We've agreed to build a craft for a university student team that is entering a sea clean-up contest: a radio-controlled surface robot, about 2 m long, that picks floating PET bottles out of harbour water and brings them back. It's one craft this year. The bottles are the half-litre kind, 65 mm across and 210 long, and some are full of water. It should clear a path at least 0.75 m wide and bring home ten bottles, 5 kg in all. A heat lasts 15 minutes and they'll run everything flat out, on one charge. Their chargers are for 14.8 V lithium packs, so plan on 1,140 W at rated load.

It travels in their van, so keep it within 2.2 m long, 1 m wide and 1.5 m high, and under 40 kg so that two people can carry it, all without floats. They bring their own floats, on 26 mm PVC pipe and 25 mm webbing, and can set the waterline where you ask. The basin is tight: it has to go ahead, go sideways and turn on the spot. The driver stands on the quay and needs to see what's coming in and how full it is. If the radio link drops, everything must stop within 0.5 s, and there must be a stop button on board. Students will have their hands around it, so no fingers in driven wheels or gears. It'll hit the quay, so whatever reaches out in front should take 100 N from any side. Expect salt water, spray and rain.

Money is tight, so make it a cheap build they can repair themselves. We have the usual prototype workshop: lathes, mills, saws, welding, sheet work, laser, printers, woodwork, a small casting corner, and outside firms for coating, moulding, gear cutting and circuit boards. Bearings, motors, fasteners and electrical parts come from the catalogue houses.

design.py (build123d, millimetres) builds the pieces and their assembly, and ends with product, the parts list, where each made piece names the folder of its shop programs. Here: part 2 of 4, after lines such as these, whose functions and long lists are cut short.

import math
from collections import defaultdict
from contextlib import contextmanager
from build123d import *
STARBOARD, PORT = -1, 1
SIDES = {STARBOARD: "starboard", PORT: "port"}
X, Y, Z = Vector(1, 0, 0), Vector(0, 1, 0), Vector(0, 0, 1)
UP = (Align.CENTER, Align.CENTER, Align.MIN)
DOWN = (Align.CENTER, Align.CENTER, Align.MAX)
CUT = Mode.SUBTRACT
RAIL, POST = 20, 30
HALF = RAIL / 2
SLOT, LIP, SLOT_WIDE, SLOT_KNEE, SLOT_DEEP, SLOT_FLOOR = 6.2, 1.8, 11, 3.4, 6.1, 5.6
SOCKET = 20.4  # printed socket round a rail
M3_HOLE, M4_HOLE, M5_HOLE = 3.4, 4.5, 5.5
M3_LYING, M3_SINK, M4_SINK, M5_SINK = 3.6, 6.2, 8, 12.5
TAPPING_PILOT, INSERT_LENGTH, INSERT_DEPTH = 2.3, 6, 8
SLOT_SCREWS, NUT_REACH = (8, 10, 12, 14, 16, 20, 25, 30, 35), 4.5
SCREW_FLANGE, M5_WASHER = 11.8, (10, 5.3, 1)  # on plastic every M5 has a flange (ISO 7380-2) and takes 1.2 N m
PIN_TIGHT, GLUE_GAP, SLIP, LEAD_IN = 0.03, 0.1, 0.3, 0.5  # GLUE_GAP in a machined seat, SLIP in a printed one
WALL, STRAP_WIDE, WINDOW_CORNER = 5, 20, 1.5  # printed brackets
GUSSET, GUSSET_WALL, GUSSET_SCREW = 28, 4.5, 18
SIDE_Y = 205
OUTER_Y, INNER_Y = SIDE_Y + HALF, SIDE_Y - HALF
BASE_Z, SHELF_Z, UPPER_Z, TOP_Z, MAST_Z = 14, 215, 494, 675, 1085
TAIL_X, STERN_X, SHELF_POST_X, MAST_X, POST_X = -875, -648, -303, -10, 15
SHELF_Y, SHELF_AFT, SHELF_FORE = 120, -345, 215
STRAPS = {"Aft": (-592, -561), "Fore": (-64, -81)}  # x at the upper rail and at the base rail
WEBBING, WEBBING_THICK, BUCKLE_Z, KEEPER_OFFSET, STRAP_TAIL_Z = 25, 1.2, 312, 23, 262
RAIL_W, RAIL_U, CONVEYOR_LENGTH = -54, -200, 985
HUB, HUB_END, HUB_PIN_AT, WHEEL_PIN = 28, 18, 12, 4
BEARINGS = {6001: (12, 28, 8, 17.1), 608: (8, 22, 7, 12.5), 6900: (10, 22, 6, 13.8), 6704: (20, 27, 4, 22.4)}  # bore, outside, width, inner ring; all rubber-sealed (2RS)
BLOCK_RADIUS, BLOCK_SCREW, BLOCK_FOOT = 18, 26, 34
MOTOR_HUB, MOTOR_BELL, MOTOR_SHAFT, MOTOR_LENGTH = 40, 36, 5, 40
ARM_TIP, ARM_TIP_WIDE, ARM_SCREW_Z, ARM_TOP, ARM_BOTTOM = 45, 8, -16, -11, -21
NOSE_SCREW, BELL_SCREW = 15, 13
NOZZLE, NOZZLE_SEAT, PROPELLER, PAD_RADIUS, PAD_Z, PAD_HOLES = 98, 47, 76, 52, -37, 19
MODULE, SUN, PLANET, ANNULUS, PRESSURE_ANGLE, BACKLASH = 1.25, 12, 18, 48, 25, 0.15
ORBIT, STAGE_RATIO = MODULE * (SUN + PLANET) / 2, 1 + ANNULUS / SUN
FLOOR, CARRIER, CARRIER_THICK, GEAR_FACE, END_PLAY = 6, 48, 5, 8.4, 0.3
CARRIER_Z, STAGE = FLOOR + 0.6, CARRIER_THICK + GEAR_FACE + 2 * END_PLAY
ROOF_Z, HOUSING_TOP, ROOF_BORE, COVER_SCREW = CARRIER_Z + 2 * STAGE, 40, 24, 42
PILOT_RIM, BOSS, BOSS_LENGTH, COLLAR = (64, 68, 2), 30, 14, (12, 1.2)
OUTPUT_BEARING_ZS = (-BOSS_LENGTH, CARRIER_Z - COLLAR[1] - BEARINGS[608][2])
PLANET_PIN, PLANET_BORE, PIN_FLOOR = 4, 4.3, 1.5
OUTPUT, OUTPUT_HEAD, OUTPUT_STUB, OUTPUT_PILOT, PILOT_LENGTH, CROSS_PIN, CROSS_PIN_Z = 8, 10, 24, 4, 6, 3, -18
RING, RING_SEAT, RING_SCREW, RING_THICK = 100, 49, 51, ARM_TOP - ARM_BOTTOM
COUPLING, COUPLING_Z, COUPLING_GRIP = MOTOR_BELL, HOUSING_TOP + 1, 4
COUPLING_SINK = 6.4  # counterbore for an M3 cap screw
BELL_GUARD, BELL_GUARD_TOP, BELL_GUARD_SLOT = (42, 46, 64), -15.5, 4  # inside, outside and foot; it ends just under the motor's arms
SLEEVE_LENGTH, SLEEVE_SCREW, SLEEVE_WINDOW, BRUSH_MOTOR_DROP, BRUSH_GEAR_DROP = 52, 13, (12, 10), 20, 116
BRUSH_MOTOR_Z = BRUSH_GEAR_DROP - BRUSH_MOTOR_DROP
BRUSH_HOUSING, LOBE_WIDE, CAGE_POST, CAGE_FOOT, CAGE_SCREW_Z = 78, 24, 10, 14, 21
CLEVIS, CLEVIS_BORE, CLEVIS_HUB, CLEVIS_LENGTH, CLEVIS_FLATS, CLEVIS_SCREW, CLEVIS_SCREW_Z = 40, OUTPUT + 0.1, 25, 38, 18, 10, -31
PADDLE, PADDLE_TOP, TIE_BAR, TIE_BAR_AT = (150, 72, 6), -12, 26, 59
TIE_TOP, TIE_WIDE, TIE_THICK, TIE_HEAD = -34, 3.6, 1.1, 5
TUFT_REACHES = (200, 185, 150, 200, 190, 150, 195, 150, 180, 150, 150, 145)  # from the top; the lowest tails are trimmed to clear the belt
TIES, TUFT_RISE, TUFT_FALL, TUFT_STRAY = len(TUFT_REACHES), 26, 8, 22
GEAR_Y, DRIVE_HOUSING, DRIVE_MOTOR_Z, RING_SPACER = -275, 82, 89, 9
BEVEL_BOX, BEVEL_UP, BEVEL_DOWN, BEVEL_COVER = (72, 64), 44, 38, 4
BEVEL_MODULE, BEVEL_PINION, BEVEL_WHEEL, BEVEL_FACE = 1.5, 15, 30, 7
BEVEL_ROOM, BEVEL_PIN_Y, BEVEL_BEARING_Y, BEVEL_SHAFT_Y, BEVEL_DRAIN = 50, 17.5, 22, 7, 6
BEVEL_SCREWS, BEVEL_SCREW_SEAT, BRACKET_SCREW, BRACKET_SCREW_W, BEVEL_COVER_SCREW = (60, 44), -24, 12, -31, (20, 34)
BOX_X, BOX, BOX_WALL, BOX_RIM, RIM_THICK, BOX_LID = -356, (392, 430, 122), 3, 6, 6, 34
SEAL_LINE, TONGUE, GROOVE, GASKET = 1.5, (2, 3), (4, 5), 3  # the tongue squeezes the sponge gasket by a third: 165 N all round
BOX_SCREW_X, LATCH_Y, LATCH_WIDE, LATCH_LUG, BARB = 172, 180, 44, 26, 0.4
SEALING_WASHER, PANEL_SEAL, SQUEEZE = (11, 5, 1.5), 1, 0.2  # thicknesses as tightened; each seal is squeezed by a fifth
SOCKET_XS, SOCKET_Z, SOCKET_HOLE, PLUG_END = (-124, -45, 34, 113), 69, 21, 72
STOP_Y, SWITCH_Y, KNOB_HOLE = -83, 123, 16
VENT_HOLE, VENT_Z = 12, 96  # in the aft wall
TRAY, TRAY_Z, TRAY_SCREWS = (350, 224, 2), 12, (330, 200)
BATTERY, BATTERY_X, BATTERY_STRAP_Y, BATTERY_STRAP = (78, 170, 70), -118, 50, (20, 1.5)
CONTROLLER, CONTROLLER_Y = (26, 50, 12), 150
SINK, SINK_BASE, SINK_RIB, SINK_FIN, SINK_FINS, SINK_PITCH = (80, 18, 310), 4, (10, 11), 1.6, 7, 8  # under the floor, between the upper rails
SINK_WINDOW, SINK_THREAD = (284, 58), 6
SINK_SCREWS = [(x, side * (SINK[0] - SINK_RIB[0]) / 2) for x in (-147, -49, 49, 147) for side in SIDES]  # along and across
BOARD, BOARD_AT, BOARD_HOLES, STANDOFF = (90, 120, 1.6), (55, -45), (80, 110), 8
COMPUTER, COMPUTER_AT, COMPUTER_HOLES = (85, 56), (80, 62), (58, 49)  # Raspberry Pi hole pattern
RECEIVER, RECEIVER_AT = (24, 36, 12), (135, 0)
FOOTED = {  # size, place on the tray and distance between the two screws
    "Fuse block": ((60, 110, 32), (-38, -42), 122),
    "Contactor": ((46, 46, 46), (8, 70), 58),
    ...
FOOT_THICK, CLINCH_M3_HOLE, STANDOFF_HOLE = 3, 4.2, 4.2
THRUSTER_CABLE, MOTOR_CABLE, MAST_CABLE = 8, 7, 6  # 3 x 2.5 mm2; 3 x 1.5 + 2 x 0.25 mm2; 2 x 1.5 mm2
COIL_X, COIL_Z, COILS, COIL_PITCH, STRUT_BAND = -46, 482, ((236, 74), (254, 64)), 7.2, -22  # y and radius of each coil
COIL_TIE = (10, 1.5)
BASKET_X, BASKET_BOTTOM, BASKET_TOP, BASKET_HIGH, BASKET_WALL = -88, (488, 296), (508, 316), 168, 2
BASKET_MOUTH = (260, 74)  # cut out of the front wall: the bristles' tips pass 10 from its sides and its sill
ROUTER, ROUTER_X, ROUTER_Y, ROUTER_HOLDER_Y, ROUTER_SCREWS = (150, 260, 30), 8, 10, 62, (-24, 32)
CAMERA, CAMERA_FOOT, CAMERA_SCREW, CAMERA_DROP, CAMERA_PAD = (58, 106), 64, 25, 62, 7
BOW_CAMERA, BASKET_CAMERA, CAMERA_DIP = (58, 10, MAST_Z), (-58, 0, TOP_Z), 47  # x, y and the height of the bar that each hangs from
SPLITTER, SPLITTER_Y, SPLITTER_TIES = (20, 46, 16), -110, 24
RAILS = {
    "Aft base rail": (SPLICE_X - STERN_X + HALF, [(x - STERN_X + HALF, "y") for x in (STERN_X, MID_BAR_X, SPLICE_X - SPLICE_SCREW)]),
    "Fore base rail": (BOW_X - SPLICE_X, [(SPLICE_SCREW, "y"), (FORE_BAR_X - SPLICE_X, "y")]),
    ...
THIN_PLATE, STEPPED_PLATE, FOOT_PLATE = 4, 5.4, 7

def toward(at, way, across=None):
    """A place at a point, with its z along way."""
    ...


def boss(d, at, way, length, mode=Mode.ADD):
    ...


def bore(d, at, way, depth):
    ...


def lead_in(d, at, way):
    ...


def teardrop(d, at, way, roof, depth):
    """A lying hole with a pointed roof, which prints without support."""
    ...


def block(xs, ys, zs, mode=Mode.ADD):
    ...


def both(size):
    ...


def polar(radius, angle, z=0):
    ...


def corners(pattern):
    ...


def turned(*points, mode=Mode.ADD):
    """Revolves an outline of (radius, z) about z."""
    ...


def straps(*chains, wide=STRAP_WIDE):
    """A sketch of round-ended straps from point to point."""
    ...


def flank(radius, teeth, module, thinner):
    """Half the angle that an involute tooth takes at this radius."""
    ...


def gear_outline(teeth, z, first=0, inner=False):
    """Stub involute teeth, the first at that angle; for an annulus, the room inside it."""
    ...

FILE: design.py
def make_nozzle():
    outside, throat = NOZZLE / 2, PROPELLER / 2 + 1.2
    with BuildPart() as part:
        with BuildSketch(Plane.XZ):
            with BuildLine():
                Spline((outside - 2, -9), (throat + 2, -15), (throat, -28), (throat + 0.4, -44), (throat + 2, -58))
                Line((throat + 2, -58), (throat + 4, -58))
                Spline((throat + 4, -58), (outside - 1.5, -38), (outside, -18), (outside - 2, -9))
            make_face()
            with BuildLine():
                Polyline((0, -83), (0, -50), (17.5, -50), (17.5, -45), (MOTOR_HUB / 2, -45))
                Spline((MOTOR_HUB / 2, -45), (15, -66), (0, -83), tangents=((0, -1), (-1, -0.7)))
            make_face()
        revolve(axis=Axis.Z)
        with Locations((0, 0, -51.5)):
            with PolarLocations(30.3, 4, start_angle=45):
                Box(23.4, 2.4, 10)
        with BuildSketch(Plane.YZ.offset(43)):
            with Locations((0, PAD_Z)):
                RectangleRounded(28, 28, 4)
        extrude(amount=PAD_RADIUS - 43)
        with BuildSketch(Plane.XY.offset(ARM_BOTTOM)):
            Rectangle(RING, ARM_TIP_WIDE + 0.2)
            Rectangle(ARM_TIP_WIDE + 0.2, RING)
            Circle(ARM_TIP + 0.1, mode=Mode.INTERSECT)
        extrude(amount=15, mode=CUT)
        for angle in range(0, 360, 90):
            bore(M3_HOLE, polar(ARM_TIP - 1, angle, ARM_SCREW_Z), polar(1, angle), 8)
            bore(M3_SINK, polar(NOZZLE_SEAT, angle, ARM_SCREW_Z), polar(1, angle), 8)
        for y, z in corners((PAD_HOLES, PAD_HOLES)):
            bore(3, (PAD_RADIUS, y, PAD_Z + z), -X, 6.5)
    return part.part


def propeller(hand):
    stations = ((19, 20, 42), (28, 26, 30), (35, 22, 24))  # radius, chord, blade angle
    with BuildPart() as blade:
        for radius, chord, angle in stations:
            with BuildSketch(Plane.YZ.offset(radius - 3 * (radius < 20))):
                with Locations((0, -32)):
                    Ellipse(chord / 2, 1, rotation=hand * angle)
        with BuildSketch(Plane.YZ.offset(PROPELLER / 2 - 0.5)):
            with Locations((0, -32)):
                Ellipse(5, 0.6, rotation=hand * 22)
        loft(ruled=True)
    with BuildPart() as part:
        boss(MOTOR_HUB, (0, 0, -15), -Z, MOTOR_LENGTH - 12)
        with PolarLocations(0, 3):
            add(blade.part)
        bore(MOTOR_BELL + 0.2, (0, 0, 0), -Z, MOTOR_LENGTH)
        Hole(MOTOR_SHAFT / 2 + 0.1)
        for x in both(2 * BELL_SCREW):
            bore(M3_HOLE, (x, 0, -MOTOR_LENGTH), -Z, 3)
    return part.part


def make_propeller_port():
    return propeller(PORT)


def make_propeller_starboard():
    return propeller(STARBOARD)


# ---------------------------------------------------------------- reducer
def make_motor_ring():
    with BuildPart() as part:
        with BuildSketch():
            Circle(RING / 2)
            with PolarLocations(RING_SCREW, 4, start_angle=45):
                Circle(5.5)
            with PolarLocations(RING_SEAT + 2, 4):
                Rectangle(4, 24, mode=CUT)
            Circle(ARM_TIP + SLIP / 2, mode=CUT)
        extrude(amount=RING_THICK)
        lead_in(2 * ARM_TIP + SLIP, (0, 0, RING_THICK), -Z)
        with PolarLocations(RING_SCREW, 4, start_angle=45):
            Hole(M3_HOLE / 2)
        for angle in range(0, 360, 90):
            bore(M3_LYING, polar(ARM_TIP - 1, angle, ARM_SCREW_Z - ARM_BOTTOM), polar(1, angle), 8)
    return part.part


def gear_cap(outline):
    """A housing that is closed on top: the annulus, the seat of the sun's bearing, and a rim that centres it on its cover."""
    inside, outside, high = PILOT_RIM
    _, seat, wide, _ = BEARINGS[6704]
    extrude(outline.moved(Pos(0, 0, FLOOR)), amount=HOUSING_TOP - FLOOR, dir=Z)
    turned((inside / 2, FLOOR), (inside / 2, FLOOR - high), (outside / 2 - LEAD_IN, FLOOR - high), (outside / 2, FLOOR - high + LEAD_IN), (outside / 2, FLOOR))
    extrude(gear_outline(ANNULUS, FLOOR, first=180 / ANNULUS, inner=True), amount=ROOF_Z - FLOOR, dir=Z, mode=CUT)
    bore(seat + GLUE_GAP, Z * ROOF_Z, Z, wide)
    lead_in(seat + GLUE_GAP, Z * ROOF_Z, Z)
    bore(ROOF_BORE, Z * ROOF_Z, Z, HOUSING_TOP - ROOF_Z)


def gear_cover(outline):
    """Closes a housing from below; its boss sets the two output bearings 12.4 apart."""
    inside, outside, high = PILOT_RIM
    seat, (low, top) = (BEARINGS[608][1] + GLUE_GAP) / 2, OUTPUT_BEARING_ZS
    web = low + BEARINGS[608][2]
    extrude(outline, amount=FLOOR, dir=Z)
    turned((0, 0), (BOSS / 2, 0), (BOSS / 2, low + LEAD_IN), (BOSS / 2 - LEAD_IN, low), (0, low))
    turned((inside / 2 - 0.4, FLOOR), (inside / 2 - 0.4, FLOOR - high - 0.4), (outside / 2 + 0.1, FLOOR - high - 0.4), (outside / 2 + 0.1, FLOOR), mode=CUT)
    turned((0, low), (seat + LEAD_IN, low), (seat, low + LEAD_IN), (seat, web), (seat - 1.2, web), (seat - 1.2, top - 1.2), (seat - 0.3, top), (seat, top),
           (seat, FLOOR - LEAD_IN), (seat + LEAD_IN, FLOOR), (0, FLOOR), mode=CUT)


def brush_outline():
    with BuildSketch() as outline:
        Circle(BRUSH_HOUSING / 2)
        for angle in (45, 135):
            RectangleRounded(2 * RING_SCREW - CAGE_POST + 4, LOBE_WIDE, 3, rotation=angle)
        fillet([v for v in outline.vertices() if abs(math.hypot(v.X, v.Y) - BRUSH_HOUSING / 2) < 0.01 and abs(v.Y) > 1], 4)
    return outline.sketch


def drive_outline():
    with BuildSketch() as outline:
        RectangleRounded(DRIVE_HOUSING, DRIVE_HOUSING, 5)
    return outline.sketch


def make_brush_housing():
    with BuildPart() as part:
        gear_cap(brush_outline())
        with Locations((0, 0, CAGE_FOOT)):
            with PolarLocations(RING_SCREW, 4, start_angle=45):
                Box(CAGE_POST, CAGE_POST + 0.2, HOUSING_TOP, align=UP, mode=CUT)
        for angle in range(45, 360, 90):
            bore(4, polar(RING_SCREW - CAGE_POST / 2, angle, CAGE_SCREW_Z), polar(-1, angle), INSERT_DEPTH)
            bore(TAPPING_PILOT, polar(COVER_SCREW, angle, FLOOR), Z, 9)
    return part.part


def make_brush_cover():
    with BuildPart() as part:
        gear_cover(brush_outline())
        for angle in range(45, 360, 90):
            bore(M3_HOLE, polar(COVER_SCREW, angle), Z, FLOOR)
    return part.part


def make_drive_housing():
    with BuildPart() as part:
        gear_cap(drive_outline())
        for angle in range(45, 360, 90):
            bore(4, polar(RING_SCREW, angle, HOUSING_TOP), -Z, INSERT_DEPTH)
        for x, y in corners(BEVEL_SCREWS):
            bore(5, (x, y, FLOOR), Z, INSERT_DEPTH)
    return part.part


def make_drive_cover():
    with BuildPart() as part:
        gear_cover(drive_outline())
        for x, y in corners(BEVEL_SCREWS):
            bore(M4_HOLE, (x, y, 0), Z, FLOOR)
    return part.part


def make_ring_spacer():
    return sleeve(RING_SPACER, M3_HOLE, (HOUSING_TOP, DRIVE_MOTOR_Z + ARM_BOTTOM))


def bell_guard(motor_z):
    """Stands on a housing round the spinning coupling and bell; its slots let heat and water out, but no finger in."""
    inside, outside, foot = BELL_GUARD
    high = motor_z + BELL_GUARD_TOP - HOUSING_TOP
    with BuildPart() as part:
        turned((inside / 2, 0), (foot / 2, 0), (foot / 2, 2), (outside / 2, 2), (outside / 2, high), (inside / 2, high))
        with PolarLocations(foot / 2, 8):
            Box(foot - inside + 2, BELL_GUARD_SLOT, high - WALL, align=UP, mode=CUT)
    return part.part


def make_brush_bell_guard():
    return bell_guard(BRUSH_MOTOR_Z)


def make_drive_bell_guard():
    return bell_guard(DRIVE_MOTOR_Z)


def make_planet():
    with BuildPart() as part:
        extrude(gear_outline(PLANET, 0, first=180 / PLANET), amount=GEAR_FACE, dir=Z)
        Hole(PLANET_BORE / 2)
        lead_in(PLANET_BORE, (0, 0, 0), Z)
    return part.part


def carrier_plate(pin_hole, floor):
    Cylinder(CARRIER / 2, CARRIER_THICK, align=UP)
    for angle in (0, 120, 240):
        bore(pin_hole, polar(ORBIT, angle, floor), Z, CARRIER_THICK)


def make_output_carrier():
    with BuildPart() as part:
        carrier_plate(PLANET_PIN - PIN_TIGHT, 0)
        Hole((OUTPUT_HEAD - PIN_TIGHT) / 2)
        lead_in(OUTPUT_HEAD - PIN_TIGHT, (0, 0, 0), Z)
    return part.part


def make_sun_carrier():
    low = -GEAR_FACE - END_PLAY
    with BuildPart() as part:
        carrier_plate(PLANET_PIN + 2 * GLUE_GAP, PIN_FLOOR)
        extrude(gear_outline(SUN, low), amount=-low, dir=Z)
        bore(OUTPUT_PILOT + 0.3, (0, 0, low), Z, PILOT_LENGTH + 1)
        lead_in(OUTPUT_PILOT + 0.3, (0, 0, low), Z)
    return part.part


def motor_sun(motor_z):
    """The first sun, the neck that runs in the housing's sealed bearing, and the coupling that is screwed to the motor's bell and throws spray off."""
    top, neck = motor_z - MOTOR_LENGTH, BEARINGS[6704][0]
    with BuildPart() as part:
        turned((0, ROOF_Z), (neck / 2 - LEAD_IN, ROOF_Z), (neck / 2, ROOF_Z + LEAD_IN), (neck / 2, COUPLING_Z), (COUPLING / 2, COUPLING_Z), (COUPLING / 2, top), (0, top))
        extrude(gear_outline(SUN, ROOF_Z - GEAR_FACE - END_PLAY), amount=GEAR_FACE + END_PLAY, dir=Z)
        bore(MOTOR_SHAFT + 0.2, (0, 0, top), -Z, 3)
        for x in both(2 * BELL_SCREW):
            bore(M3_HOLE, (x, 0, top), -Z, COUPLING_GRIP)
            bore(COUPLING_SINK, (x, 0, COUPLING_Z), Z, top - COUPLING_Z - COUPLING_GRIP)
    return part.part


def make_brush_sun():
    return motor_sun(BRUSH_MOTOR_Z)


def make_drive_sun():
    return motor_sun(DRIVE_MOTOR_Z)


def make_output_shaft():  # the carrier is pressed over the knurled head, down to the collar
    head_top = CARRIER_Z + CARRIER_THICK
    with BuildPart() as part:
        boss(OUTPUT, (0, 0, -OUTPUT_STUB), Z, OUTPUT_STUB + CARRIER_Z)
        boss(COLLAR[0], (0, 0, CARRIER_Z), -Z, COLLAR[1])
        boss(OUTPUT_HEAD, (0, 0, CARRIER_Z), Z, CARRIER_THICK)
        boss(OUTPUT_PILOT, (0, 0, head_top), Z, PILOT_LENGTH)
        ends = part.edges().filter_by(GeomType.CIRCLE).sort_by(Axis.Z)
        chamfer([ends[0], ends[-1]], LEAD_IN)
        bore(CROSS_PIN, (0, -OUTPUT / 2, CROSS_PIN_Z), Y, OUTPUT)
    return part.part


# ---------------------------------------------------------------- brush
def make_arm_sleeve():
    outside = RAIL + 2 * WALL
    with BuildPart() as part:
        block(both(SLEEVE_LENGTH), both(outside), (-BRUSH_MOTOR_DROP, HALF + 4))
        fillet(part.edges().filter_by(Axis.X).group_by(Axis.Z)[-1], 2)
        block(both(SLEEVE_LENGTH), both(MOTOR_HUB), (-BRUSH_MOTOR_DROP, -BRUSH_MOTOR_DROP + WALL))
        block(both(SLEEVE_LENGTH), both(RAIL + SLIP), both(SOCKET), CUT)
        for y in both(2 * NOSE_SCREW):
            bore(M3_HOLE, (0, y, -BRUSH_MOTOR_DROP), Z, WALL)
            teardrop(7, (0, y, -BRUSH_MOTOR_DROP + WALL), Z, X, 2 * outside)
        for x in both(2 * SLEEVE_SCREW):
            bore(M5_HOLE, (x, -outside / 2, 0), Y, outside)
        with BuildSketch(Plane.XZ):
            RectangleRounded(*SLEEVE_WINDOW, 3)
        extrude(amount=outside / 2, both=True, mode=CUT)
    return part.part


def make_cage_post():
    top = BRUSH_MOTOR_Z + ARM_BOTTOM
    with BuildPart() as part:
        block(both(CAGE_POST), both(CAGE_POST), (CAGE_FOOT, top))
        chamfer(part.edges().filter_by(Axis.Z), 1)
        bore(4, (0, 0, top), -Z, INSERT_DEPTH)
        bore(M3_HOLE, (-CAGE_POST / 2, 0, CAGE_SCREW_Z), X, CAGE_POST)
    return part.part


def make_clevis():
    """Its cup shields the cover's boss and the lower bearing from the brush's spray."""
    floor, cup = -BOSS_LENGTH - 0.5, BOSS / 2 + 1
    with BuildPart() as part:
        turned((0, -BOSS_LENGTH), (6, -BOSS_LENGTH), (6, floor), (cup, floor), (cup, -2), (CLEVIS / 2, -2), (CLEVIS / 2, -CLEVIS_LENGTH), (0, -CLEVIS_LENGTH))
        with BuildSketch(Plane.YZ):
            for side in SIDES:
                Polygon((side * CLEVIS_FLATS / 2, -CLEVIS_LENGTH), (side * CLEVIS_FLATS / 2, -CLEVIS_HUB - 1), (side * CLEVIS / 2, floor), (side * CLEVIS / 2, -CLEVIS_LENGTH), align=None)
        extrude(amount=CLEVIS, both=True, mode=CUT)
        block(both(CLEVIS), both(PADDLE[2] + SLIP), (-CLEVIS_LENGTH, -CLEVIS_HUB), CUT)
        Hole(CLEVIS_BORE / 2)
        bore(CROSS_PIN, (-CLEVIS / 2, 0, CROSS_PIN_Z), X, CLEVIS)
        for x in both(2 * CLEVIS_SCREW):
            bore(M4_HOLE, (x, -CLEVIS / 2, CLEVIS_SCREW_Z), Y, CLEVIS)
        for angle in (45, 225):
            bore(3, polar(cup - 2, angle, floor + 1.5), polar(1, angle), CLEVIS / 2)  # drain
    return part.part


def make_paddle():
    wide, high, thick = PADDLE
    bottom, window = PADDLE_TOP - high, 36
    upper, lower = TIE_TOP + 1, bottom + 6
    with BuildPart() as part:
        with BuildSketch() as outline:
            with Locations((0, PADDLE_TOP - high / 2)):
                Rectangle(wide, high)
            chamfer(outline.vertices(), 5)
            with Locations((0, PADDLE_TOP)):
                Rectangle(CLEVIS + 0.6, 2 * (CLEVIS_HUB + PADDLE_TOP), mode=CUT)
            with Locations((0, (lower - CLEVIS_LENGTH) / 2)):
                Rectangle(2 * window, -CLEVIS_LENGTH - lower, mode=CUT)
            add(straps([(-window, upper), (window, lower + 1)], [(window, upper), (-window, lower + 1)], wide=7))
            fillet([v for wire in outline.face().inner_wires() for v in wire.vertices()], 0.8)
            with Locations((0, (upper + lower) / 2 + 0.25)):
                with GridLocations(2 * TIE_BAR_AT - TIE_BAR - 3, 0, 2, 1):
                    Rectangle(3, upper - lower, mode=CUT)
                with GridLocations(2 * TIE_BAR_AT + TIE_BAR + 4, 0, 2, 1):
                    Rectangle(4, upper - lower, mode=CUT)
            with Locations(*[(x, CLEVIS_SCREW_Z) for x in both(2 * CLEVIS_SCREW)]):
                Circle(M4_HOLE / 2, mode=CUT)
        extrude(amount=thick / 2, both=True)
    return part.part


def make_tuft():
    """Cable ties drawn tight side by side round the paddle's bar; their tails fan out as bristles."""
    head = TIE_BAR / 2 + TIE_THICK + TIE_HEAD
    with BuildPart() as part:
        block((-TIE_BAR / 2 - TIE_THICK, head), both(PADDLE[2] + 2 * TIE_THICK), (0, -TIES * TIE_WIDE))  # loops and heads
        block(both(TIE_BAR), both(PADDLE[2]), (0, -TIES * TIE_WIDE), CUT)
        for k, reach in enumerate(TUFT_REACHES):
            low, stray = k / (TIES - 1), math.sin(2.4 * k)
            long, rise = reach - TIE_BAR_AT - head, TUFT_RISE - (TUFT_RISE + TUFT_FALL) * low
            for share in (0, 0.5, 1):
                with BuildSketch(Plane.YZ.offset(head + share * long)):
                    with Locations((stray * (3 + TUFT_STRAY * share ** 1.5), rise * share ** 1.5 - (k + 0.5) * TIE_WIDE)):
                        Rectangle(TIE_THICK, TIE_WIDE - 0.2)
            loft(ruled=True)
    return part.part


# ---------------------------------------------------------------- bevel box
def bevel_gear(teeth, mate, first, hub, back, hole, pin, pin_at):
    """Straight bevel teeth; the apex is the origin and the hub lies toward +z."""
    cone, distance = math.atan2(teeth, mate), BEVEL_MODULE * math.hypot(teeth, mate) / 2
    virtual, toe = teeth / math.cos(cone), 1 - BEVEL_FACE / distance
    pitch = BEVEL_MODULE * virtual / 2
    line, square = Vector(math.sin(cone), 0, math.cos(cone)), Vector(math.cos(cone), 0, -math.sin(cone))
    side = [polar(r, flank(r, virtual, BEVEL_MODULE, BACKLASH)) - X * pitch for r in (pitch + BEVEL_MODULE * h for h in (-1.4, -0.5, 0.2, 0.9))]
    heel = line * distance - square * 1.2 * BEVEL_MODULE
    with BuildPart() as tooth:
        for size in (1, toe):
            with BuildSketch(Plane(line * distance * size, x_dir=square, z_dir=line)):
                Polygon(*[(p.X * size, -p.Y * size) for p in side], *[(p.X * size, p.Y * size) for p in side[::-1]], align=None)
        loft()
    with BuildPart() as part:
        turned((0, heel.Z * toe), (heel.X * toe, heel.Z * toe), (heel.X, heel.Z), (heel.X - 1, heel.Z + 0.6), (hub / 2, heel.Z + 0.6), (hub / 2, back - 0.5), (hole / 2 + 1.2, back - 0.5), (hole / 2 + 1.2, back), (0, back))
        with PolarLocations(0, teeth, start_angle=first):
            add(tooth.part)
        Hole(hole / 2)
        bore(pin, (0, -hub / 2, pin_at), Y, hub)
    return part.part


def make_bevel_pinion():
    return bevel_gear(BEVEL_PINION, BEVEL_WHEEL, 90, 16, BEVEL_UP - BOSS_LENGTH, OUTPUT, CROSS_PIN, BEVEL_UP + CROSS_PIN_Z)


def make_bevel_wheel():
    return bevel_gear(BEVEL_WHEEL, BEVEL_PINION, 90 + 180 / BEVEL_WHEEL, 24, BEVEL_BEARING_Y, BEARINGS[6900][0], WHEEL_PIN, BEVEL_PIN_Y)


def make_bevel_box():
    """One piece holds the wheel's bearing and the reducer's boss, both in milled bores; the wheel's pin goes in by the drain. The teeth are greased."""
    inboard, outboard = BEVEL_BOX[1] / 2, BEVEL_COVER - BEVEL_BOX[1] / 2
    _, seat, wide, _ = BEARINGS[6900]
    with BuildPart() as part:
        block(both(BEVEL_BOX[0]), (outboard, inboard), (-BEVEL_DOWN, BEVEL_UP))
        fillet(part.edges().filter_by(Axis.Y), 2)
        bore(BEVEL_ROOM, Y * outboard, Y, BEVEL_BEARING_Y - outboard)
        bore(seat + GLUE_GAP, Y * BEVEL_BEARING_Y, Y, wide)
        lead_in(seat + GLUE_GAP, Y * BEVEL_BEARING_Y, Y)
        bore(seat - 4, (0, 0, 0), Y, inboard)
        teardrop(BOSS + GLUE_GAP, (0, 0, 0), Z, -Y, BEVEL_UP)
        bore(BEVEL_DRAIN, Y * BEVEL_PIN_Y, -Z, BEVEL_DOWN)
        for x, y in corners(BEVEL_SCREWS):
            bore(M4_HOLE, (x, y, BEVEL_UP), -Z, BEVEL_UP + BEVEL_DOWN)
            bore(M4_SINK, (x, y, BEVEL_SCREW_SEAT), -Z, BEVEL_DOWN)
        for end in (-1, 1):
            bore(M4_HOLE, (end * BRACKET_SCREW, outboard, BRACKET_SCREW_W), Y, BEVEL_BOX[1])
            bore(TAPPING_PILOT, (end * BEVEL_COVER_SCREW[0], outboard, BEVEL_COVER_SCREW[1]), Y, 10)
    return part.part


def make_bevel_cover():
    outboard = -BEVEL_BOX[1] / 2
    with BuildPart() as part:
        block(both(BEVEL_BOX[0]), (outboard, outboard + BEVEL_COVER), (-BEVEL_DOWN, BEVEL_UP))
        fillet(part.edges().filter_by(Axis.Y), 2)
        boss(BEVEL_ROOM - SLIP, Y * outboard, Y, BEVEL_COVER + 2)
        chamfer(part.faces().sort_by(Axis.Y)[-1].edges(), LEAD_IN)
        for end in (-1, 1):
            bore(M4_HOLE, (end * BRACKET_SCREW, outboard, BRACKET_SCREW_W), Y, BEVEL_COVER)
            bore(M3_HOLE, (end * BEVEL_COVER_SCREW[0], outboard, BEVEL_COVER_SCREW[1]), Y, BEVEL_COVER)
    return part.part


def make_drive_bracket():
    """z = 0 lies on the conveyor rail's outer face, and the origin under the drive shaft."""
    reach, screw = -GEAR_Y - BEVEL_BOX[1] / 2 - OUTER_Y, BRACKET_SCREW_W - RAIL_W
    with BuildPart() as part:
        with BuildSketch() as outline:
            Polygon((-BLOCK_FOOT - 2, -HALF), (BLOCK_FOOT + 2, -HALF), (BLOCK_FOOT + 2, HALF), (22, screw + 14), (-22, screw + 14), (-BLOCK_FOOT - 2, HALF), align=None)
            fillet(outline.vertices(), 3)
        extrude(amount=WALL)
        with BuildSketch():
            with Locations((0, screw + 2)):
                RectangleRounded(40, 22, 3)
        extrude(amount=reach)
        with GridLocations(2 * BLOCK_SCREW, 0, 2, 1):
            Hole(M5_HOLE / 2)
        for x in both(2 * BRACKET_SCREW):
            bore(5, (x, screw, reach), -Z, INSERT_DEPTH)
    return part.part


# ---------------------------------------------------------------- mast head
def camera_bracket(reach):
    """Screwed to the front of a mast bar; the origin is the middle of that face."""
    with BuildPart() as part:
        with BuildSketch(Plane.XY.offset(-HALF - CAMERA_PAD)):
            with Locations((reach, 0)):
                Circle(CAMERA_FOOT / 2)
            with Locations(((reach + FOOT_PLATE * (reach < 0)) / 2, 0)):
                Rectangle(abs(reach) + FOOT_PLATE * (reach < 0), CAMERA_FOOT)
        extrude(amount=CAMERA_PAD)
        block((0, FOOT_PLATE), both(CAMERA_FOOT), (-HALF, HALF))
        for y in both(CAMERA_FOOT - RAIL):
            bore(M5_HOLE, (0, y, 0), X, FOOT_PLATE)
        with Locations((reach, 0, -HALF)):
            with PolarLocations(CAMERA_SCREW, 3, start_angle=180 * (reach < 0)):
                Hole(TAPPING_PILOT / 2, CAMERA_PAD)
    return part.part


def make_bow_camera_bracket():
    return camera_bracket(BOW_CAMERA[0] - MAST_X - HALF)


def make_basket_camera_bracket():
    return camera_bracket(BASKET_CAMERA[0] - MAST_X - HALF)


def make_router_holder():
    """The origin is the middle of the mast bar."""
    with BuildPart() as part:
        block((HALF, HALF + FOOT_PLATE), both(28), (-HALF, HALF))
        block((ROUTER_SCREWS[0] - 7, ROUTER_SCREWS[1] + 7), both(28), (HALF, HALF + WALL))
        bore(M5_HOLE, (HALF, 0, 0), X, FOOT_PLATE)
        with Locations(*[(x, 0, HALF + WALL) for x in ROUTER_SCREWS]):
            Hole(M3_HOLE / 2, WALL)
    return part.part

def make_router():
    deep, wide, high = ROUTER
    with BuildPart() as part:
        for z, inset in ((0, 44), (high * 0.7, 0), (high * 0.8, 0), (high, 50)):
            with BuildSketch(Plane.XY.offset(z)):
                RectangleRounded(deep - inset, wide - inset, 22)
        loft(ruled=True)
        for side in SIDES:
            for foot, way in (((4, side * 118, 20), Z), ((-62, side * 66, 20), Z - X * 0.9)):
                with Locations(toward(foot, way)):
                    Cone(5, 3.5, 165, align=UP)
            for x in ROUTER_SCREWS:
                bore(TAPPING_PILOT, (x + MAST_X - ROUTER_X, side * ROUTER_HOLDER_Y, 0), Z, 9.5)
    return part.part


def make_splitter():
    return case(SPLITTER)


def tie_loop(inside, wide, thick, corner=0.5):
    """A cable tie drawn tight round a rectangle."""
    with BuildPart() as part:
        with BuildSketch():
            RectangleRounded(inside[0] + 2 * thick, inside[1] + 2 * thick, corner + thick)
            RectangleRounded(*inside, corner, mode=CUT)
        extrude(amount=wide / 2, both=True)
    return part.part


def make_splitter_tie():
    return tie_loop((RAIL + SPLITTER[2], RAIL), TIE_WIDE, TIE_THICK)


def make_camera_stand():
    with BuildPart() as part:
        with BuildSketch(Plane.XZ):
            with BuildLine():
                Polyline((5, -48), (5, -CAMERA_DROP), (0, -CAMERA_DROP), (0, 0), (CAMERA_FOOT / 2, 0), (CAMERA_FOOT / 2, -6), (21, -6))
                Spline((21, -6), (14, -18), (11, -42), (5, -48))
            make_face()
        revolve(axis=Axis.Z)
        with Locations((0, 0, -CAMERA_DROP)):
            Sphere(9)
        with PolarLocations(CAMERA_SCREW, 3):
            Hole(M3_HOLE / 2, 6)
    return part.part


def make_camera_body():
    """The origin is the middle of the ball joint; it looks along +z."""
    wide, long = CAMERA
    with BuildPart() as part:
        with BuildSketch(Plane.XY.offset(13)):
            RectangleRounded(wide, wide, 11)
        extrude(amount=long)
        fillet(part.faces().sort_by(Axis.Z)[0].edges(), 4)
        boss(24, (0, 0, 2), Z, 11)
        Sphere(9, mode=CUT)
        with BuildSketch(Plane.XY.offset(13 + long)):
            RectangleRounded(wide - 4, wide - 4, 9)
        extrude(amount=-3, mode=CUT)
    return part.part


def make_camera_face():
    wide, long = CAMERA
    with BuildPart() as part:
        with BuildSketch(Plane.XY.offset(10 + long)):
            RectangleRounded(wide - 4, wide - 4, 9)
        extrude(amount=3.5)
        bore(14, (0, 0, 12.5 + long), Z, 1)
    return part.part


def make_camera_antenna():
    with BuildPart() as part:
        with BuildSketch():
            SlotCenterPoint((48, 0), (96, 0), 10)
        extrude(amount=5)
    return part.part


# ---------------------------------------------------------------- basket and straps
def make_basket():
    def tub(less, low, mode):
        sections = []
        for z, (long, wide) in ((low, BASKET_BOTTOM), (BASKET_HIGH, BASKET_TOP)):
            with BuildSketch(Plane.XY.offset(z)) as section:
                RectangleRounded(long - 2 * less, wide - 2 * less, 22 - less)
            sections.append(section.sketch)
        loft(sections, mode=mode)

    with BuildPart() as part:
        tub(0, 0, Mode.ADD)
        for z in (BASKET_HIGH - 3, BASKET_HIGH - 24):
            with BuildSketch(Plane.XY.offset(z)):
                RectangleRounded(BASKET_TOP[0] + 12, BASKET_TOP[1] + 12, 26)
            extrude(amount=3)
        with GridLocations(100, 0, 5, 1):
            Box(3, BASKET_TOP[1] + 2, BASKET_HIGH - 1, align=UP)
        with GridLocations(0, 80, 1, 3):
            Box(BASKET_TOP[0] + 2, 3, BASKET_HIGH - 1, align=UP)
        tub(BASKET_WALL, BASKET_WALL, CUT)
        with GridLocations(0, 2 * (SHELF_Y - HALF - 2.5), 1, 2):
            Box(400, 3, 4, align=DOWN)
        with GridLocations(100, 70, 5, 3):  # drains
            Cylinder(6, 4 * BASKET_WALL, mode=CUT)
        with BuildSketch(Plane.YZ.offset(BASKET_BOTTOM[0] / 2 - 10)):
            with Locations((0, BASKET_HIGH)):
                RectangleRounded(BASKET_MOUTH[0], 2 * BASKET_MOUTH[1], 8)
        extrude(amount=40, mode=CUT)
    return part.part


def float_strap(top_x, base_x):
    """A loop round the upper and the base rail; the origin is the middle of the base rail."""
    lean = Vector(top_x - base_x, 0, UPPER_Z - BASE_Z)
    stretch = lean.length / lean.Z
    with BuildPart() as part:
        with BuildSketch(Plane((0, 0, 0), x_dir=Y, z_dir=Y.cross(lean))):
            with Locations((0, lean.length / 2)):
                RectangleRounded(RAIL + 2 * WEBBING_THICK, (lean.Z + RAIL + 2 * WEBBING_THICK) * stretch, 2)
                RectangleRounded(RAIL, (lean.Z + RAIL) * stretch, 0.8, mode=CUT)
        extrude(amount=WEBBING / 2, dir=X, both=True)
    return part.part


def make_aft_float_strap():
    return float_strap(*STRAPS["Aft"])


def make_fore_float_strap():
    return float_strap(*STRAPS["Fore"])


def make_buckle():
    with BuildPart() as part:
        block(both(WEBBING + 8), both(44), (-WEBBING_THICK - 2.5, 10))
        fillet(part.edges().filter_by(Axis.Z), 3)
        block(both(WEBBING + 0.4), both(44), (-WEBBING_THICK, 0), CUT)
        block(both(WEBBING), (-18, -6), (0, 10), CUT)
        block(both(WEBBING), (14, 18), (0, 10), CUT)
    return part.part


def make_strap_tail():
    """The starboard aft strap's spare end, knotted round the stern post with a loop standing out."""
    with BuildPart() as part:
        add(tie_loop((RAIL, RAIL), WEBBING, WEBBING_THICK))
        with BuildSketch(Plane.XZ.offset(HALF + WEBBING_THICK / 2)):
            with Locations((-8, -10)):
                Circle(21)
                Circle(21 - WEBBING_THICK, mode=CUT)
        extrude(amount=WEBBING)
    return part.part


def coil_bundle():
    """The middle, as y and radius, and the size of the bundle that the two coils make."""
    (near, large), (far, small) = COILS
    return (near + far) / 2 + COIL_PITCH, (large + small) / 2, (far - near + 2 * COIL_PITCH + MOTOR_CABLE + 1, large - small + MOTOR_CABLE + 1)


def make_coil_tie():
    return tie_loop(coil_bundle()[2], *COIL_TIE, MOTOR_CABLE / 2)


def make_coil_hanger():
    """A tie round a mast post and through the coils' upper tie; the origin is the middle of the post, and y points outboard."""
    (wide, thick), (middle, _, bundle) = COIL_TIE, coil_bundle()
    x, y = COIL_X - MAST_X, middle - bundle[0] / 2 - SIDE_Y
    inside = (-HALF, -HALF), (HALF, -HALF), (HALF, HALF), (x + wide / 2, y), (x - wide / 2, y), (x - wide / 2, y - thick)
    with BuildPart() as part:
        with BuildSketch():
            Polygon(*inside, align=None)
            offset(amount=thick)
            Polygon(*inside, align=None, mode=CUT)
        extrude(amount=wide / 2, both=True)
    return part.part


def make_cable_band():
    """A cable tie round a rail and the cable that lies along its -y face."""
    with BuildPart() as part:
        with BuildSketch():
            Polygon((HALF + 1, HALF + 1), (-HALF - 1, HALF + 1), (-HALF - 1, -HALF - 1), (-4, -HALF - 8.5), (4, -HALF - 8.5), (HALF + 1, -HALF - 1), align=None)
            Polygon((HALF, HALF), (-HALF, HALF), (-HALF, -HALF - 0.5), (-3.6, -HALF - 7.5), (3.6, -HALF - 7.5), (HALF, -HALF - 0.5), align=None, mode=CUT)
        extrude(amount=4, both=True)
    return part.part


# ---------------------------------------------------------------- electronics box
def box_outline(z, grow):
    with BuildSketch(Plane.XY.offset(z)) as outline:
        RectangleRounded(BOX[0] + 2 * grow, BOX[1] + 2 * grow, 10 + grow)
    return outline.sketch


def seal_ring(z, wide, high, mode=Mode.ADD):
    with BuildSketch(Plane.XY.offset(z)) as ring:
        for grow, part in ((SEAL_LINE + wide / 2, Mode.ADD), (SEAL_LINE - wide / 2, CUT)):
            RectangleRounded(BOX[0] + 2 * grow, BOX[1] + 2 * grow, 10 + grow, mode=part)
    extrude(ring.sketch, amount=high, mode=mode)


def latch_beads(z, way):
    """What the latches' barbs catch behind, on a face at z that looks up (1) or down (-1)."""
    for x, y in corners((BOX[0], 2 * LATCH_Y)):
        with BuildSketch(Plane.XZ.offset(-y)) as bead:
            Polygon(*[(x + math.copysign(out, x), z + way * high) for out, high in ((3.2, -1), (3.2, 0), (3.9, BARB), (4.9, BARB), (BOX_RIM, 0), (BOX_RIM, -1))], align=None)
        extrude(bead.sketch, amount=LATCH_WIDE / 2, both=True)


def make_box():
    long, wide, high = BOX
    with BuildPart() as part:
        extrude(box_outline(0, 0), amount=high)
        extrude(box_outline(high - RIM_THICK, BOX_RIM), amount=RIM_THICK)
        extrude(box_outline(BOX_WALL, -BOX_WALL), amount=high, mode=CUT)
        seal_ring(high, *TONGUE)
        latch_beads(high - RIM_THICK, -1)
        for x, y in corners(TRAY_SCREWS):
            boss(10, (x, y, 0), Z, TRAY_Z)
            bore(TAPPING_PILOT, (x, y, TRAY_Z), -Z, 9)
        for x, y in corners((2 * BOX_SCREW_X, 2 * SIDE_Y)):
            bore(M5_HOLE, (x, y, 0), Z, BOX_WALL)
        with BuildSketch():
            with GridLocations(0, 2 * CONTROLLER_Y, 1, 2):
                RectangleRounded(*SINK_WINDOW, 3)
                with Locations(*SINK_SCREWS):
                    Circle(M3_HOLE / 2)
        extrude(amount=BOX_WALL, mode=CUT)
        for x in SOCKET_XS:
            bore(SOCKET_HOLE + 0.2, (x, -wide / 2, SOCKET_Z), Y, wide)
        for y in (STOP_Y, SWITCH_Y):
            bore(KNOB_HOLE + 0.2, (long / 2, y, SOCKET_Z), -X, BOX_WALL)
        bore(VENT_HOLE + 0.2, (-long / 2, 0, VENT_Z), X, BOX_WALL)
    return part.part


def sink_outline():
    """The base's top lies on y = 0; a rib along each edge takes the screws."""
    half, rib = SINK[0] / 2, SINK[0] / 2 - SINK_RIB[0]
    fins = [((k - (SINK_FINS - 1) / 2) * SINK_PITCH + x * SINK_FIN / 2, -y) for k in range(SINK_FINS) for x, y in ((-1, SINK_BASE), (-1, SINK[1]), (1, SINK[1]), (1, SINK_BASE))]
    edge = [(rib, -SINK_BASE), (rib, -SINK_RIB[1]), (half, -SINK_RIB[1]), (half, 0)]
    return [(-x, y) for x, y in edge[::-1]] + fins + edge


def make_heat_sink():
    """Closes a window in the box's floor: the motor controllers lie on it, and its fins stand in the open air."""
    with BuildPart() as part:
        with BuildSketch():
            Polygon(*sink_outline(), align=None)
        extrude(amount=SINK[2] / 2, both=True)
        for along, across in SINK_SCREWS:
            bore(3, (across, 0, along), -Y, SINK_THREAD)
            bore(2.5, (across, 0, along), -Y, SINK_THREAD + 2)
    return part.part


def free(tightened):
    """Seals are drawn at their free thickness, into what squeezes them."""
    return tightened / (1 - SQUEEZE)


def make_box_gasket():
    with BuildPart() as part:
        seal_ring(GROOVE[1] - GASKET, GROOVE[0], GASKET)
    return part.part


def make_box_lid():
    with BuildPart() as part:
        extrude(box_outline(0, 0), amount=BOX_LID)
        fillet(part.faces().sort_by(Axis.Z)[-1].edges(), 4)
        extrude(box_outline(0, BOX_RIM), amount=GROOVE[1] + 2)
        with Locations((0, 0, LATCH_LUG)):
            with GridLocations(0, 2 * LATCH_Y, 1, 2):
                Box(BOX[0] + 2 * BOX_RIM, LATCH_WIDE, RIM_THICK, align=DOWN)
        latch_beads(LATCH_LUG, 1)
        extrude(box_outline(0, -BOX_WALL), amount=BOX_LID - BOX_WALL, mode=CUT)
        seal_ring(0, *GROOVE, CUT)
    return part.part


def make_box_latch():
    """Hooked on the lid's lug and thumbed home over the rim's bead with about 45 N; a pull on its tab frees it. The origin lies on the box's wall, at the seam."""
    back, thick, tip = BOX_RIM + SLIP, 3, SLIP

    def jaw(z, way):
        return [(x, z + way * high) for x, high in ((back, BARB), (3.9, BARB), (3.2, 0), (tip, 1.1), (tip, 4), (back + thick, 4))]

    with BuildPart() as part:
        with BuildSketch(Plane.XZ):
            Polygon(*jaw(LATCH_LUG, 1)[::-1], *jaw(-RIM_THICK, -1), align=None)
        extrude(amount=LATCH_WIDE / 2, both=True)
        block((back, back + thick), both(30), (-18, -RIM_THICK - 1))
        block((back + thick, back + thick + 1.5), both(LATCH_WIDE - 8), (14, LATCH_LUG + 2))
    return part.part


def contacts(poles, d, mode):
    with Locations((0, 0, 4)):
        with PolarLocations(4.2, poles, start_angle=180):
            Cylinder(d / 2, 6, align=UP, mode=mode)


def make_panel_socket(poles):
    with BuildPart() as part:
        turned((0, -14), (SOCKET_HOLE / 2, -14), (SOCKET_HOLE / 2, 0), (13, 0), (13, 3), (10, 3), (10, 14), (7.5, 14), (7.5, 4), (0, 4))
        block((6.5, 8), both(2), (4, 14))
        contacts(poles, 2.5, Mode.ADD)
    return part.part


def make_plug(poles):
    with BuildPart() as part:
        turned((0, 4), (7.5, 4), (7.5, 14), (10, 14), (10, 5), (12.25, 5), (12.25, 22), (10.5, 24), (10.5, 50), (9.5, 52), (9.5, 60), (6, PLUG_END), (0, PLUG_END))
        block((6.4, 8), both(2.2), (4, 14), CUT)
        contacts(poles, 2.5, CUT)
    return part.part


def make_vent():
    with BuildPart() as part:
        turned((0, -10), (VENT_HOLE / 2, -10), (VENT_HOLE / 2, 0), (8.5, 0), (8.5, 5), (7, 6), (0, 6))
    return part.part


def make_vent_seal():
    return sleeve(17, VENT_HOLE, (0, free(PANEL_SEAL)))


def make_vent_nut():
    return panel_nut(VENT_HOLE)


def make_socket_seal():
    return sleeve(26, SOCKET_HOLE, (0, free(PANEL_SEAL)))


def make_knob_seal():
    return sleeve(20, KNOB_HOLE, (0, free(PANEL_SEAL)))


def panel_nut(thread):
    with BuildPart() as part:
        with BuildSketch():
            RegularPolygon(thread / 2 + 2.5, 6, major_radius=False)
            Circle(thread / 2, mode=CUT)
        extrude(amount=4)
    return part.part


def make_socket_nut():
    return panel_nut(SOCKET_HOLE)


def make_knob_nut():
    return panel_nut(KNOB_HOLE)


def panel_knob(d, high):
    with BuildPart() as part:
        turned((0, -32), (7, -32), (7, -12), (KNOB_HOLE / 2, -12), (KNOB_HOLE / 2, 0), (10, 0), (10, 5), (7, 5), (7, 12), (d / 2, 12), (d / 2, high), (0, high))
        fillet(part.edges().filter_by(GeomType.CIRCLE).sort_by(Axis.Z)[-1], 5)
    return part.part


def make_stop_button():
    return panel_knob(24, 32)


def make_main_switch():
    return panel_knob(22, 38)


def tray_holes():
    """Place and diameter of each hole in the tray."""
    holes = [(at, M3_HOLE) for at in corners(TRAY_SCREWS)]
    for (x, y), pattern in ((BOARD_AT, BOARD_HOLES), (COMPUTER_AT, COMPUTER_HOLES)):
        holes += [((x + dx, y + dy), STANDOFF_HOLE) for dx, dy in corners(pattern)]
    return holes + [((x, y + dy), CLINCH_M3_HOLE) for _, (x, y), pitch in FOOTED.values() for dy in both(pitch)]


def make_tray():
    with BuildPart() as part:
        with BuildSketch():
            RectangleRounded(TRAY[0], TRAY[1], 8)
            for at, d in tray_holes():
                with Locations(at):
                    Circle(d / 2, mode=CUT)
            with Locations((BATTERY_X, 0)):
                with GridLocations(BATTERY[0] + 4, 2 * BATTERY_STRAP_Y, 2, 2):
                    SlotOverall(BATTERY_STRAP[0] + 6, 4, rotation=90, mode=CUT)
        extrude(amount=TRAY[2])
    return part.part


def make_control_board():
    with BuildPart() as part:
        with BuildSketch():
            RectangleRounded(BOARD[0], BOARD[1], 3)
            with GridLocations(*BOARD_HOLES, 2, 2):
                Circle(1.6, mode=CUT)
        extrude(amount=BOARD[2])
    return part.part


def make_computer():
    with BuildPart() as part:
        with BuildSketch():
            with Locations((10, 0)):
                RectangleRounded(*COMPUTER, 3)
            with GridLocations(*COMPUTER_HOLES, 2, 2):
                Circle(1.35, mode=CUT)
        extrude(amount=1.5)
        with Locations((43, 0, 1.5)):
            with GridLocations(0, 18, 1, 3):
                Box(20, 15, 15, align=UP)
        block((-25, 25), (22, 27), (1.5, 10))
        block((-10, 5), (-3, 12), (1.5, 8))
    return part.part


def case(size, radius=2):
    with BuildPart() as part:
        Box(*size, align=UP)
        fillet(part.edges().filter_by(Axis.Y), radius)
    return part.part


def make_battery():
    return case(BATTERY, 4)


def make_motor_controller():
    return case(CONTROLLER)


def make_receiver():
    return case(RECEIVER)


def make_battery_strap():
    wide, thick = BATTERY_STRAP
    with BuildPart() as part:
        block(both(BATTERY[0] + 2 * thick), both(wide), (-TRAY[2] - thick, BATTERY[2] + thick))
        block(both(BATTERY[0]), both(wide), (-TRAY[2], BATTERY[2]), CUT)
    return part.part


def footed(name):
    size, _, pitch = FOOTED[name]
    with BuildPart() as part:
        add(case(size))
        Box(12, pitch + 10, FOOT_THICK, align=UP)
        with GridLocations(0, pitch, 1, 2):
            Hole(M3_HOLE / 2)
    return part.part


def make_fuse_block():
    return footed("Fuse block")


def make_contactor():
    return footed("Contactor")


def make_main_fuse():
    return footed("Main fuse")


def make_control_fuse():
    return footed("Control fuse")


def make_converter():
    return footed("Converter")


# ---------------------------------------------------------------- standard parts
def make_gusset():
    """Cast corner bracket: one leg along x, with a round hole, the other along z, with a slot."""
    with BuildPart() as part:
        with BuildSketch(Plane.XZ):
            Polygon((0, 0), (GUSSET, 0), (GUSSET, GUSSET_WALL), (GUSSET_WALL, GUSSET), (0, GUSSET), align=None)
        extrude(amount=HALF, both=True)
        block((GUSSET_WALL, GUSSET), both(15), (GUSSET_WALL, GUSSET), CUT)
        bore(M5_HOLE, (GUSSET_SCREW, 0, 0), Z, GUSSET_WALL)
        with BuildSketch(Plane.YZ):
            SlotCenterPoint((0, (HALF + GUSSET_SCREW) / 2), (0, GUSSET_SCREW), M5_HOLE)
        extrude(amount=GUSSET_WALL, mode=CUT)
    return part.part


def make_slot_nut():
    """z = 0 is the rail's face, x runs along the slot; a sprung ball keeps it where it is set."""
    half = [(2.9, -0.6), (2.9, -LIP), (5, -LIP), (5, -3.3), (3.2, -5.3)]
    with BuildPart() as part:
        with BuildSketch(Plane.YZ):
            Polygon(*half[::-1], *[(-y, z) for y, z in half], align=None)
        extrude(amount=5, both=True)
        extrude(part.faces().sort_by(Axis.X)[-1], amount=3)
        with Locations((5.5, 0, 1.55 - SLOT_DEEP)):
            Sphere(1.5)
        Hole(2.5)
    return part.part


def hexagon(across_flats, z, high, mode=Mode.ADD):
    with BuildSketch(Plane.XY.offset(z)) as outline:
        RegularPolygon(across_flats / 2, 6, major_radius=False)
    extrude(outline.sketch, amount=high, mode=mode)


def make_button_screw(length):
    with BuildPart() as part:
        turned((0, -length), (2.5, -length), (2.5, 0), (4.75, 0), (4.75, 0.4), (3.9, 1.7), (1.9, 2.75), (0, 2.75))
        hexagon(3, 1, 2, CUT)
    return part.part


def make_flange_screw(length):
    with BuildPart() as part:
        turned((0, -length), (2.5, -length), (2.5, 0), (SCREW_FLANGE / 2, 0), (SCREW_FLANGE / 2, 0.9), (4.3, 1), (3.4, 2), (1.9, 2.75), (0, 2.75))
        hexagon(3, 1, 2, CUT)
    return part.part


def make_washer():
    return sleeve(*M5_WASHER[:2], (0, M5_WASHER[2]))


def make_cap_screw(d, length):
    head, key = {2.5: (4.5, 2), 3: (5.5, 2.5), 4: (7, 3)}[d]
    with BuildPart() as part:
        Cylinder(d / 2, length, align=DOWN)
        Cylinder(head / 2, d, align=UP)
        hexagon(key, d / 2, d, CUT)
    return part.part


def make_tapping_screw(length):
    with BuildPart() as part:
        turned((0, -length), (0.3, -length), (1.45, 2.3 - length), (1.45, 0), (2.75, 0), (2.75, 1.4), (1.8, 2.4), (0, 2.4))
    return part.part


def make_lock_nut(d):
    flats, thread, high = {3: (5.5, 2.4, 4), 4: (7, 3.2, 5), 5: (8, 4.7, 6.2)}[d]
    with BuildPart() as part:
        hexagon(flats, 0, thread)
        Cylinder(flats / 2 - 0.2, high, align=UP)
        Hole(d / 2)
    return part.part


def sleeve(outside, inside, zs):
    with BuildPart() as part:
        boss(outside, Z * zs[0], Z, zs[1] - zs[0])
        bore(inside, Z * zs[0], Z, zs[1] - zs[0])
    return part.part


def make_sealing_washer():
    outside, inside, thick = SEALING_WASHER
    return sleeve(outside, inside, (0, free(thick)))


def make_insert(d):
    return sleeve(d + 1, d, (-INSERT_LENGTH, 0))


def make_dowel(d, length):
    with BuildPart() as part:
        Cylinder(d / 2, length, align=UP)
    return part.part


def make_spring_pin(d, length):
    """ISO 8752, as it sits in its hole."""
    with BuildPart() as part:
        add(sleeve(d, 0.6 * d, (0, length)))
        block((0, d), both(0.3), (0, length), CUT)
    return part.part


def make_inner_ring(size):
    inside, _, wide, ring = BEARINGS[size]
    return sleeve(ring, inside, (0, wide))


def make_outer_ring(size):
    _, outside, wide, ring = BEARINGS[size]
    return sleeve(outside, ring + 0.2, (0, wide))


def make_standoff(d):
    with BuildPart() as part:
        boss(STANDOFF_HOLE, (0, 0, 0), Z, STANDOFF)
        Hole(d / 2)
    return part.part


def make_clinch_nut():
    with BuildPart() as part:
        boss(CLINCH_M3_HOLE, (0, 0, 0), -Z, 0.9)
        boss(6.3, (0, 0, 0), Z, 1.5)
        Hole(1.5)
    return part.part


# ---------------------------------------------------------------- layout: places, bodies, joints and the order of assembly
places, bodies = defaultdict(list), defaultdict(list, frame=[])
joins, joints, couples, drives, bends, cables = [], [], [], [], [], []
order, slots = [], {}
open_groups = [order]


def put(piece, place, body="frame"):
    places[piece].append(place)
    name = f"{piece}-{len(places[piece])}"
    bodies[body].append(name)
    return name


def copies(piece, shape):
    return [place * shape for place in places[piece]]


def step(names, way=None, travel=30, **words):
    names = [names] if isinstance(names, str) else names
    open_groups[-1].append({"put": names, **({"from": list(Vector(way).normalized()), "travel": travel} if way else {}), **words})
    return names


def fit(piece, place, way=None, travel=30, body="frame"):
    return step(put(piece, place, body), way, travel)[0]


@contextmanager
def group(name, way=None, travel=40, **words):
    open_groups.append([])
    yield
    steps = open_groups.pop()
    open_groups[-1].append({"group": name, "steps": steps})
    step("@" + name, way, travel, **words)


def axis(place, local=Z):
    return Plane(place).from_local_coords(local) - place.position


def point(place, x=0, y=0, z=0):
    return Plane(place).from_local_coords((x, y, z))


def screws(piece, seats, way, travel=30, body="frame"):
    return step([put(piece, toward(at, way), body) for at in seats], way, travel)


def pressed(piece, seats, hosts, way, travel=12, body="frame"):
    names = step([put(piece, seat, body) for seat in seats], way, travel)
    joins.extend([name, host, "press"] for name in names for host in hosts)
    return names


def lay(piece, start, along, way=Z, nuts=True):
    """A rail; its slot nuts are slid in before it goes into the frame."""
    across = X if along == Z else Z if along in (X, Y) else Y
    name = put(piece, toward(start, along, across))
    slots[name] = (along, [])
    if not nuts:
        return step(name, way)[0]
    with group(name + " with nuts", way):
        step(name)
        step(slots[name][1], along, RAILS[piece][0])
    return name


def bolt(out, *seats, head="Flange"):
    """M5 screws into slot nuts; a seat is (rail, point on its face, thickness that is clamped). Plain button heads bear on metal only."""
    names = []
    for name, at, grip in seats:
        along, nuts = slots[name]
        nuts.append(put("Slot nut", toward(at, out, along)))
        length = next(size for size in SLOT_SCREWS if size >= grip + NUT_REACH)
        names.append(put(f"{head} screw M5x{length}", toward(Vector(at) + out * grip, out)))
    step(names, out, 40)


def gusset(corner, first, along_first, second, along_second, piece="Gusset", over=0, second_screw=GUSSET_SCREW):
    fit(piece, toward(corner, along_second, along_first), along_first + along_second, 10)
    bolt(along_first, (second, corner + along_second * second_screw, GUSSET_WALL), head="Button")
    at, grip = corner + along_first * GUSSET_SCREW - along_second * over, GUSSET_WALL + over
    if over:  # through a side plate: with a washer it takes the arm plates' length of screw
        screws("Washer M5", [at + along_second * grip], along_second)
        grip += M5_WASHER[2]
    bolt(along_second, (first, at, grip), head="Button")


def fitting(piece, name, at, out, offsets=(0,), grip=WALL):
    """A printed fitting on the side of a rail."""
    along = Z.cross(out)
    fit(piece, toward(at, out, along), out)
    bolt(out, *[(name, at + along * x, grip) for x in offsets])


def plate(piece, screw_places, side, members, face, thick, inner=False, washers=False):
    """A joint plate that lies on the plane |y| = face; members gives each rail and the |y| of its face."""
    out, (x, z) = Y * (-side if inner else side), screw_places[0][0]
    outside = side * face + out.Y * thick
    if piece == "Brace foot" and side == STARBOARD:
        place = toward((screw_places[0][1][0], outside, z), Y, -X)
    else:
        place = toward((x, outside if piece.endswith(tuple(SIDES.values())) else max(outside, side * face), z), -Y, X)
    fit(piece, place, out)
    if washers:
        screws("Washer M5", [(x, outside, z) for member in screw_places for x, z in member], out)
    seats = [(name, Vector(x, side * y, z), abs(outside - side * y) + M5_WASHER[2] * washers) for (name, y), member in zip(members, screw_places) for x, z in member]
    bolt(out, *seats, head="Button" if washers else "Flange")


def hinge(name, on, moves, at, about, **words):
    joints.append({"name": name, "type": "hinge", "on": on, "moves": moves, "at": list(at), "axis": list(about), **words})


def bearing(size, place, way, shaft_body, travel=20):
    """Both rings in one step; gives their names."""
    return step([put(f"Bearing {size} outer ring", place), put(f"Bearing {size} inner ring", place, shaft_body)], way, travel)
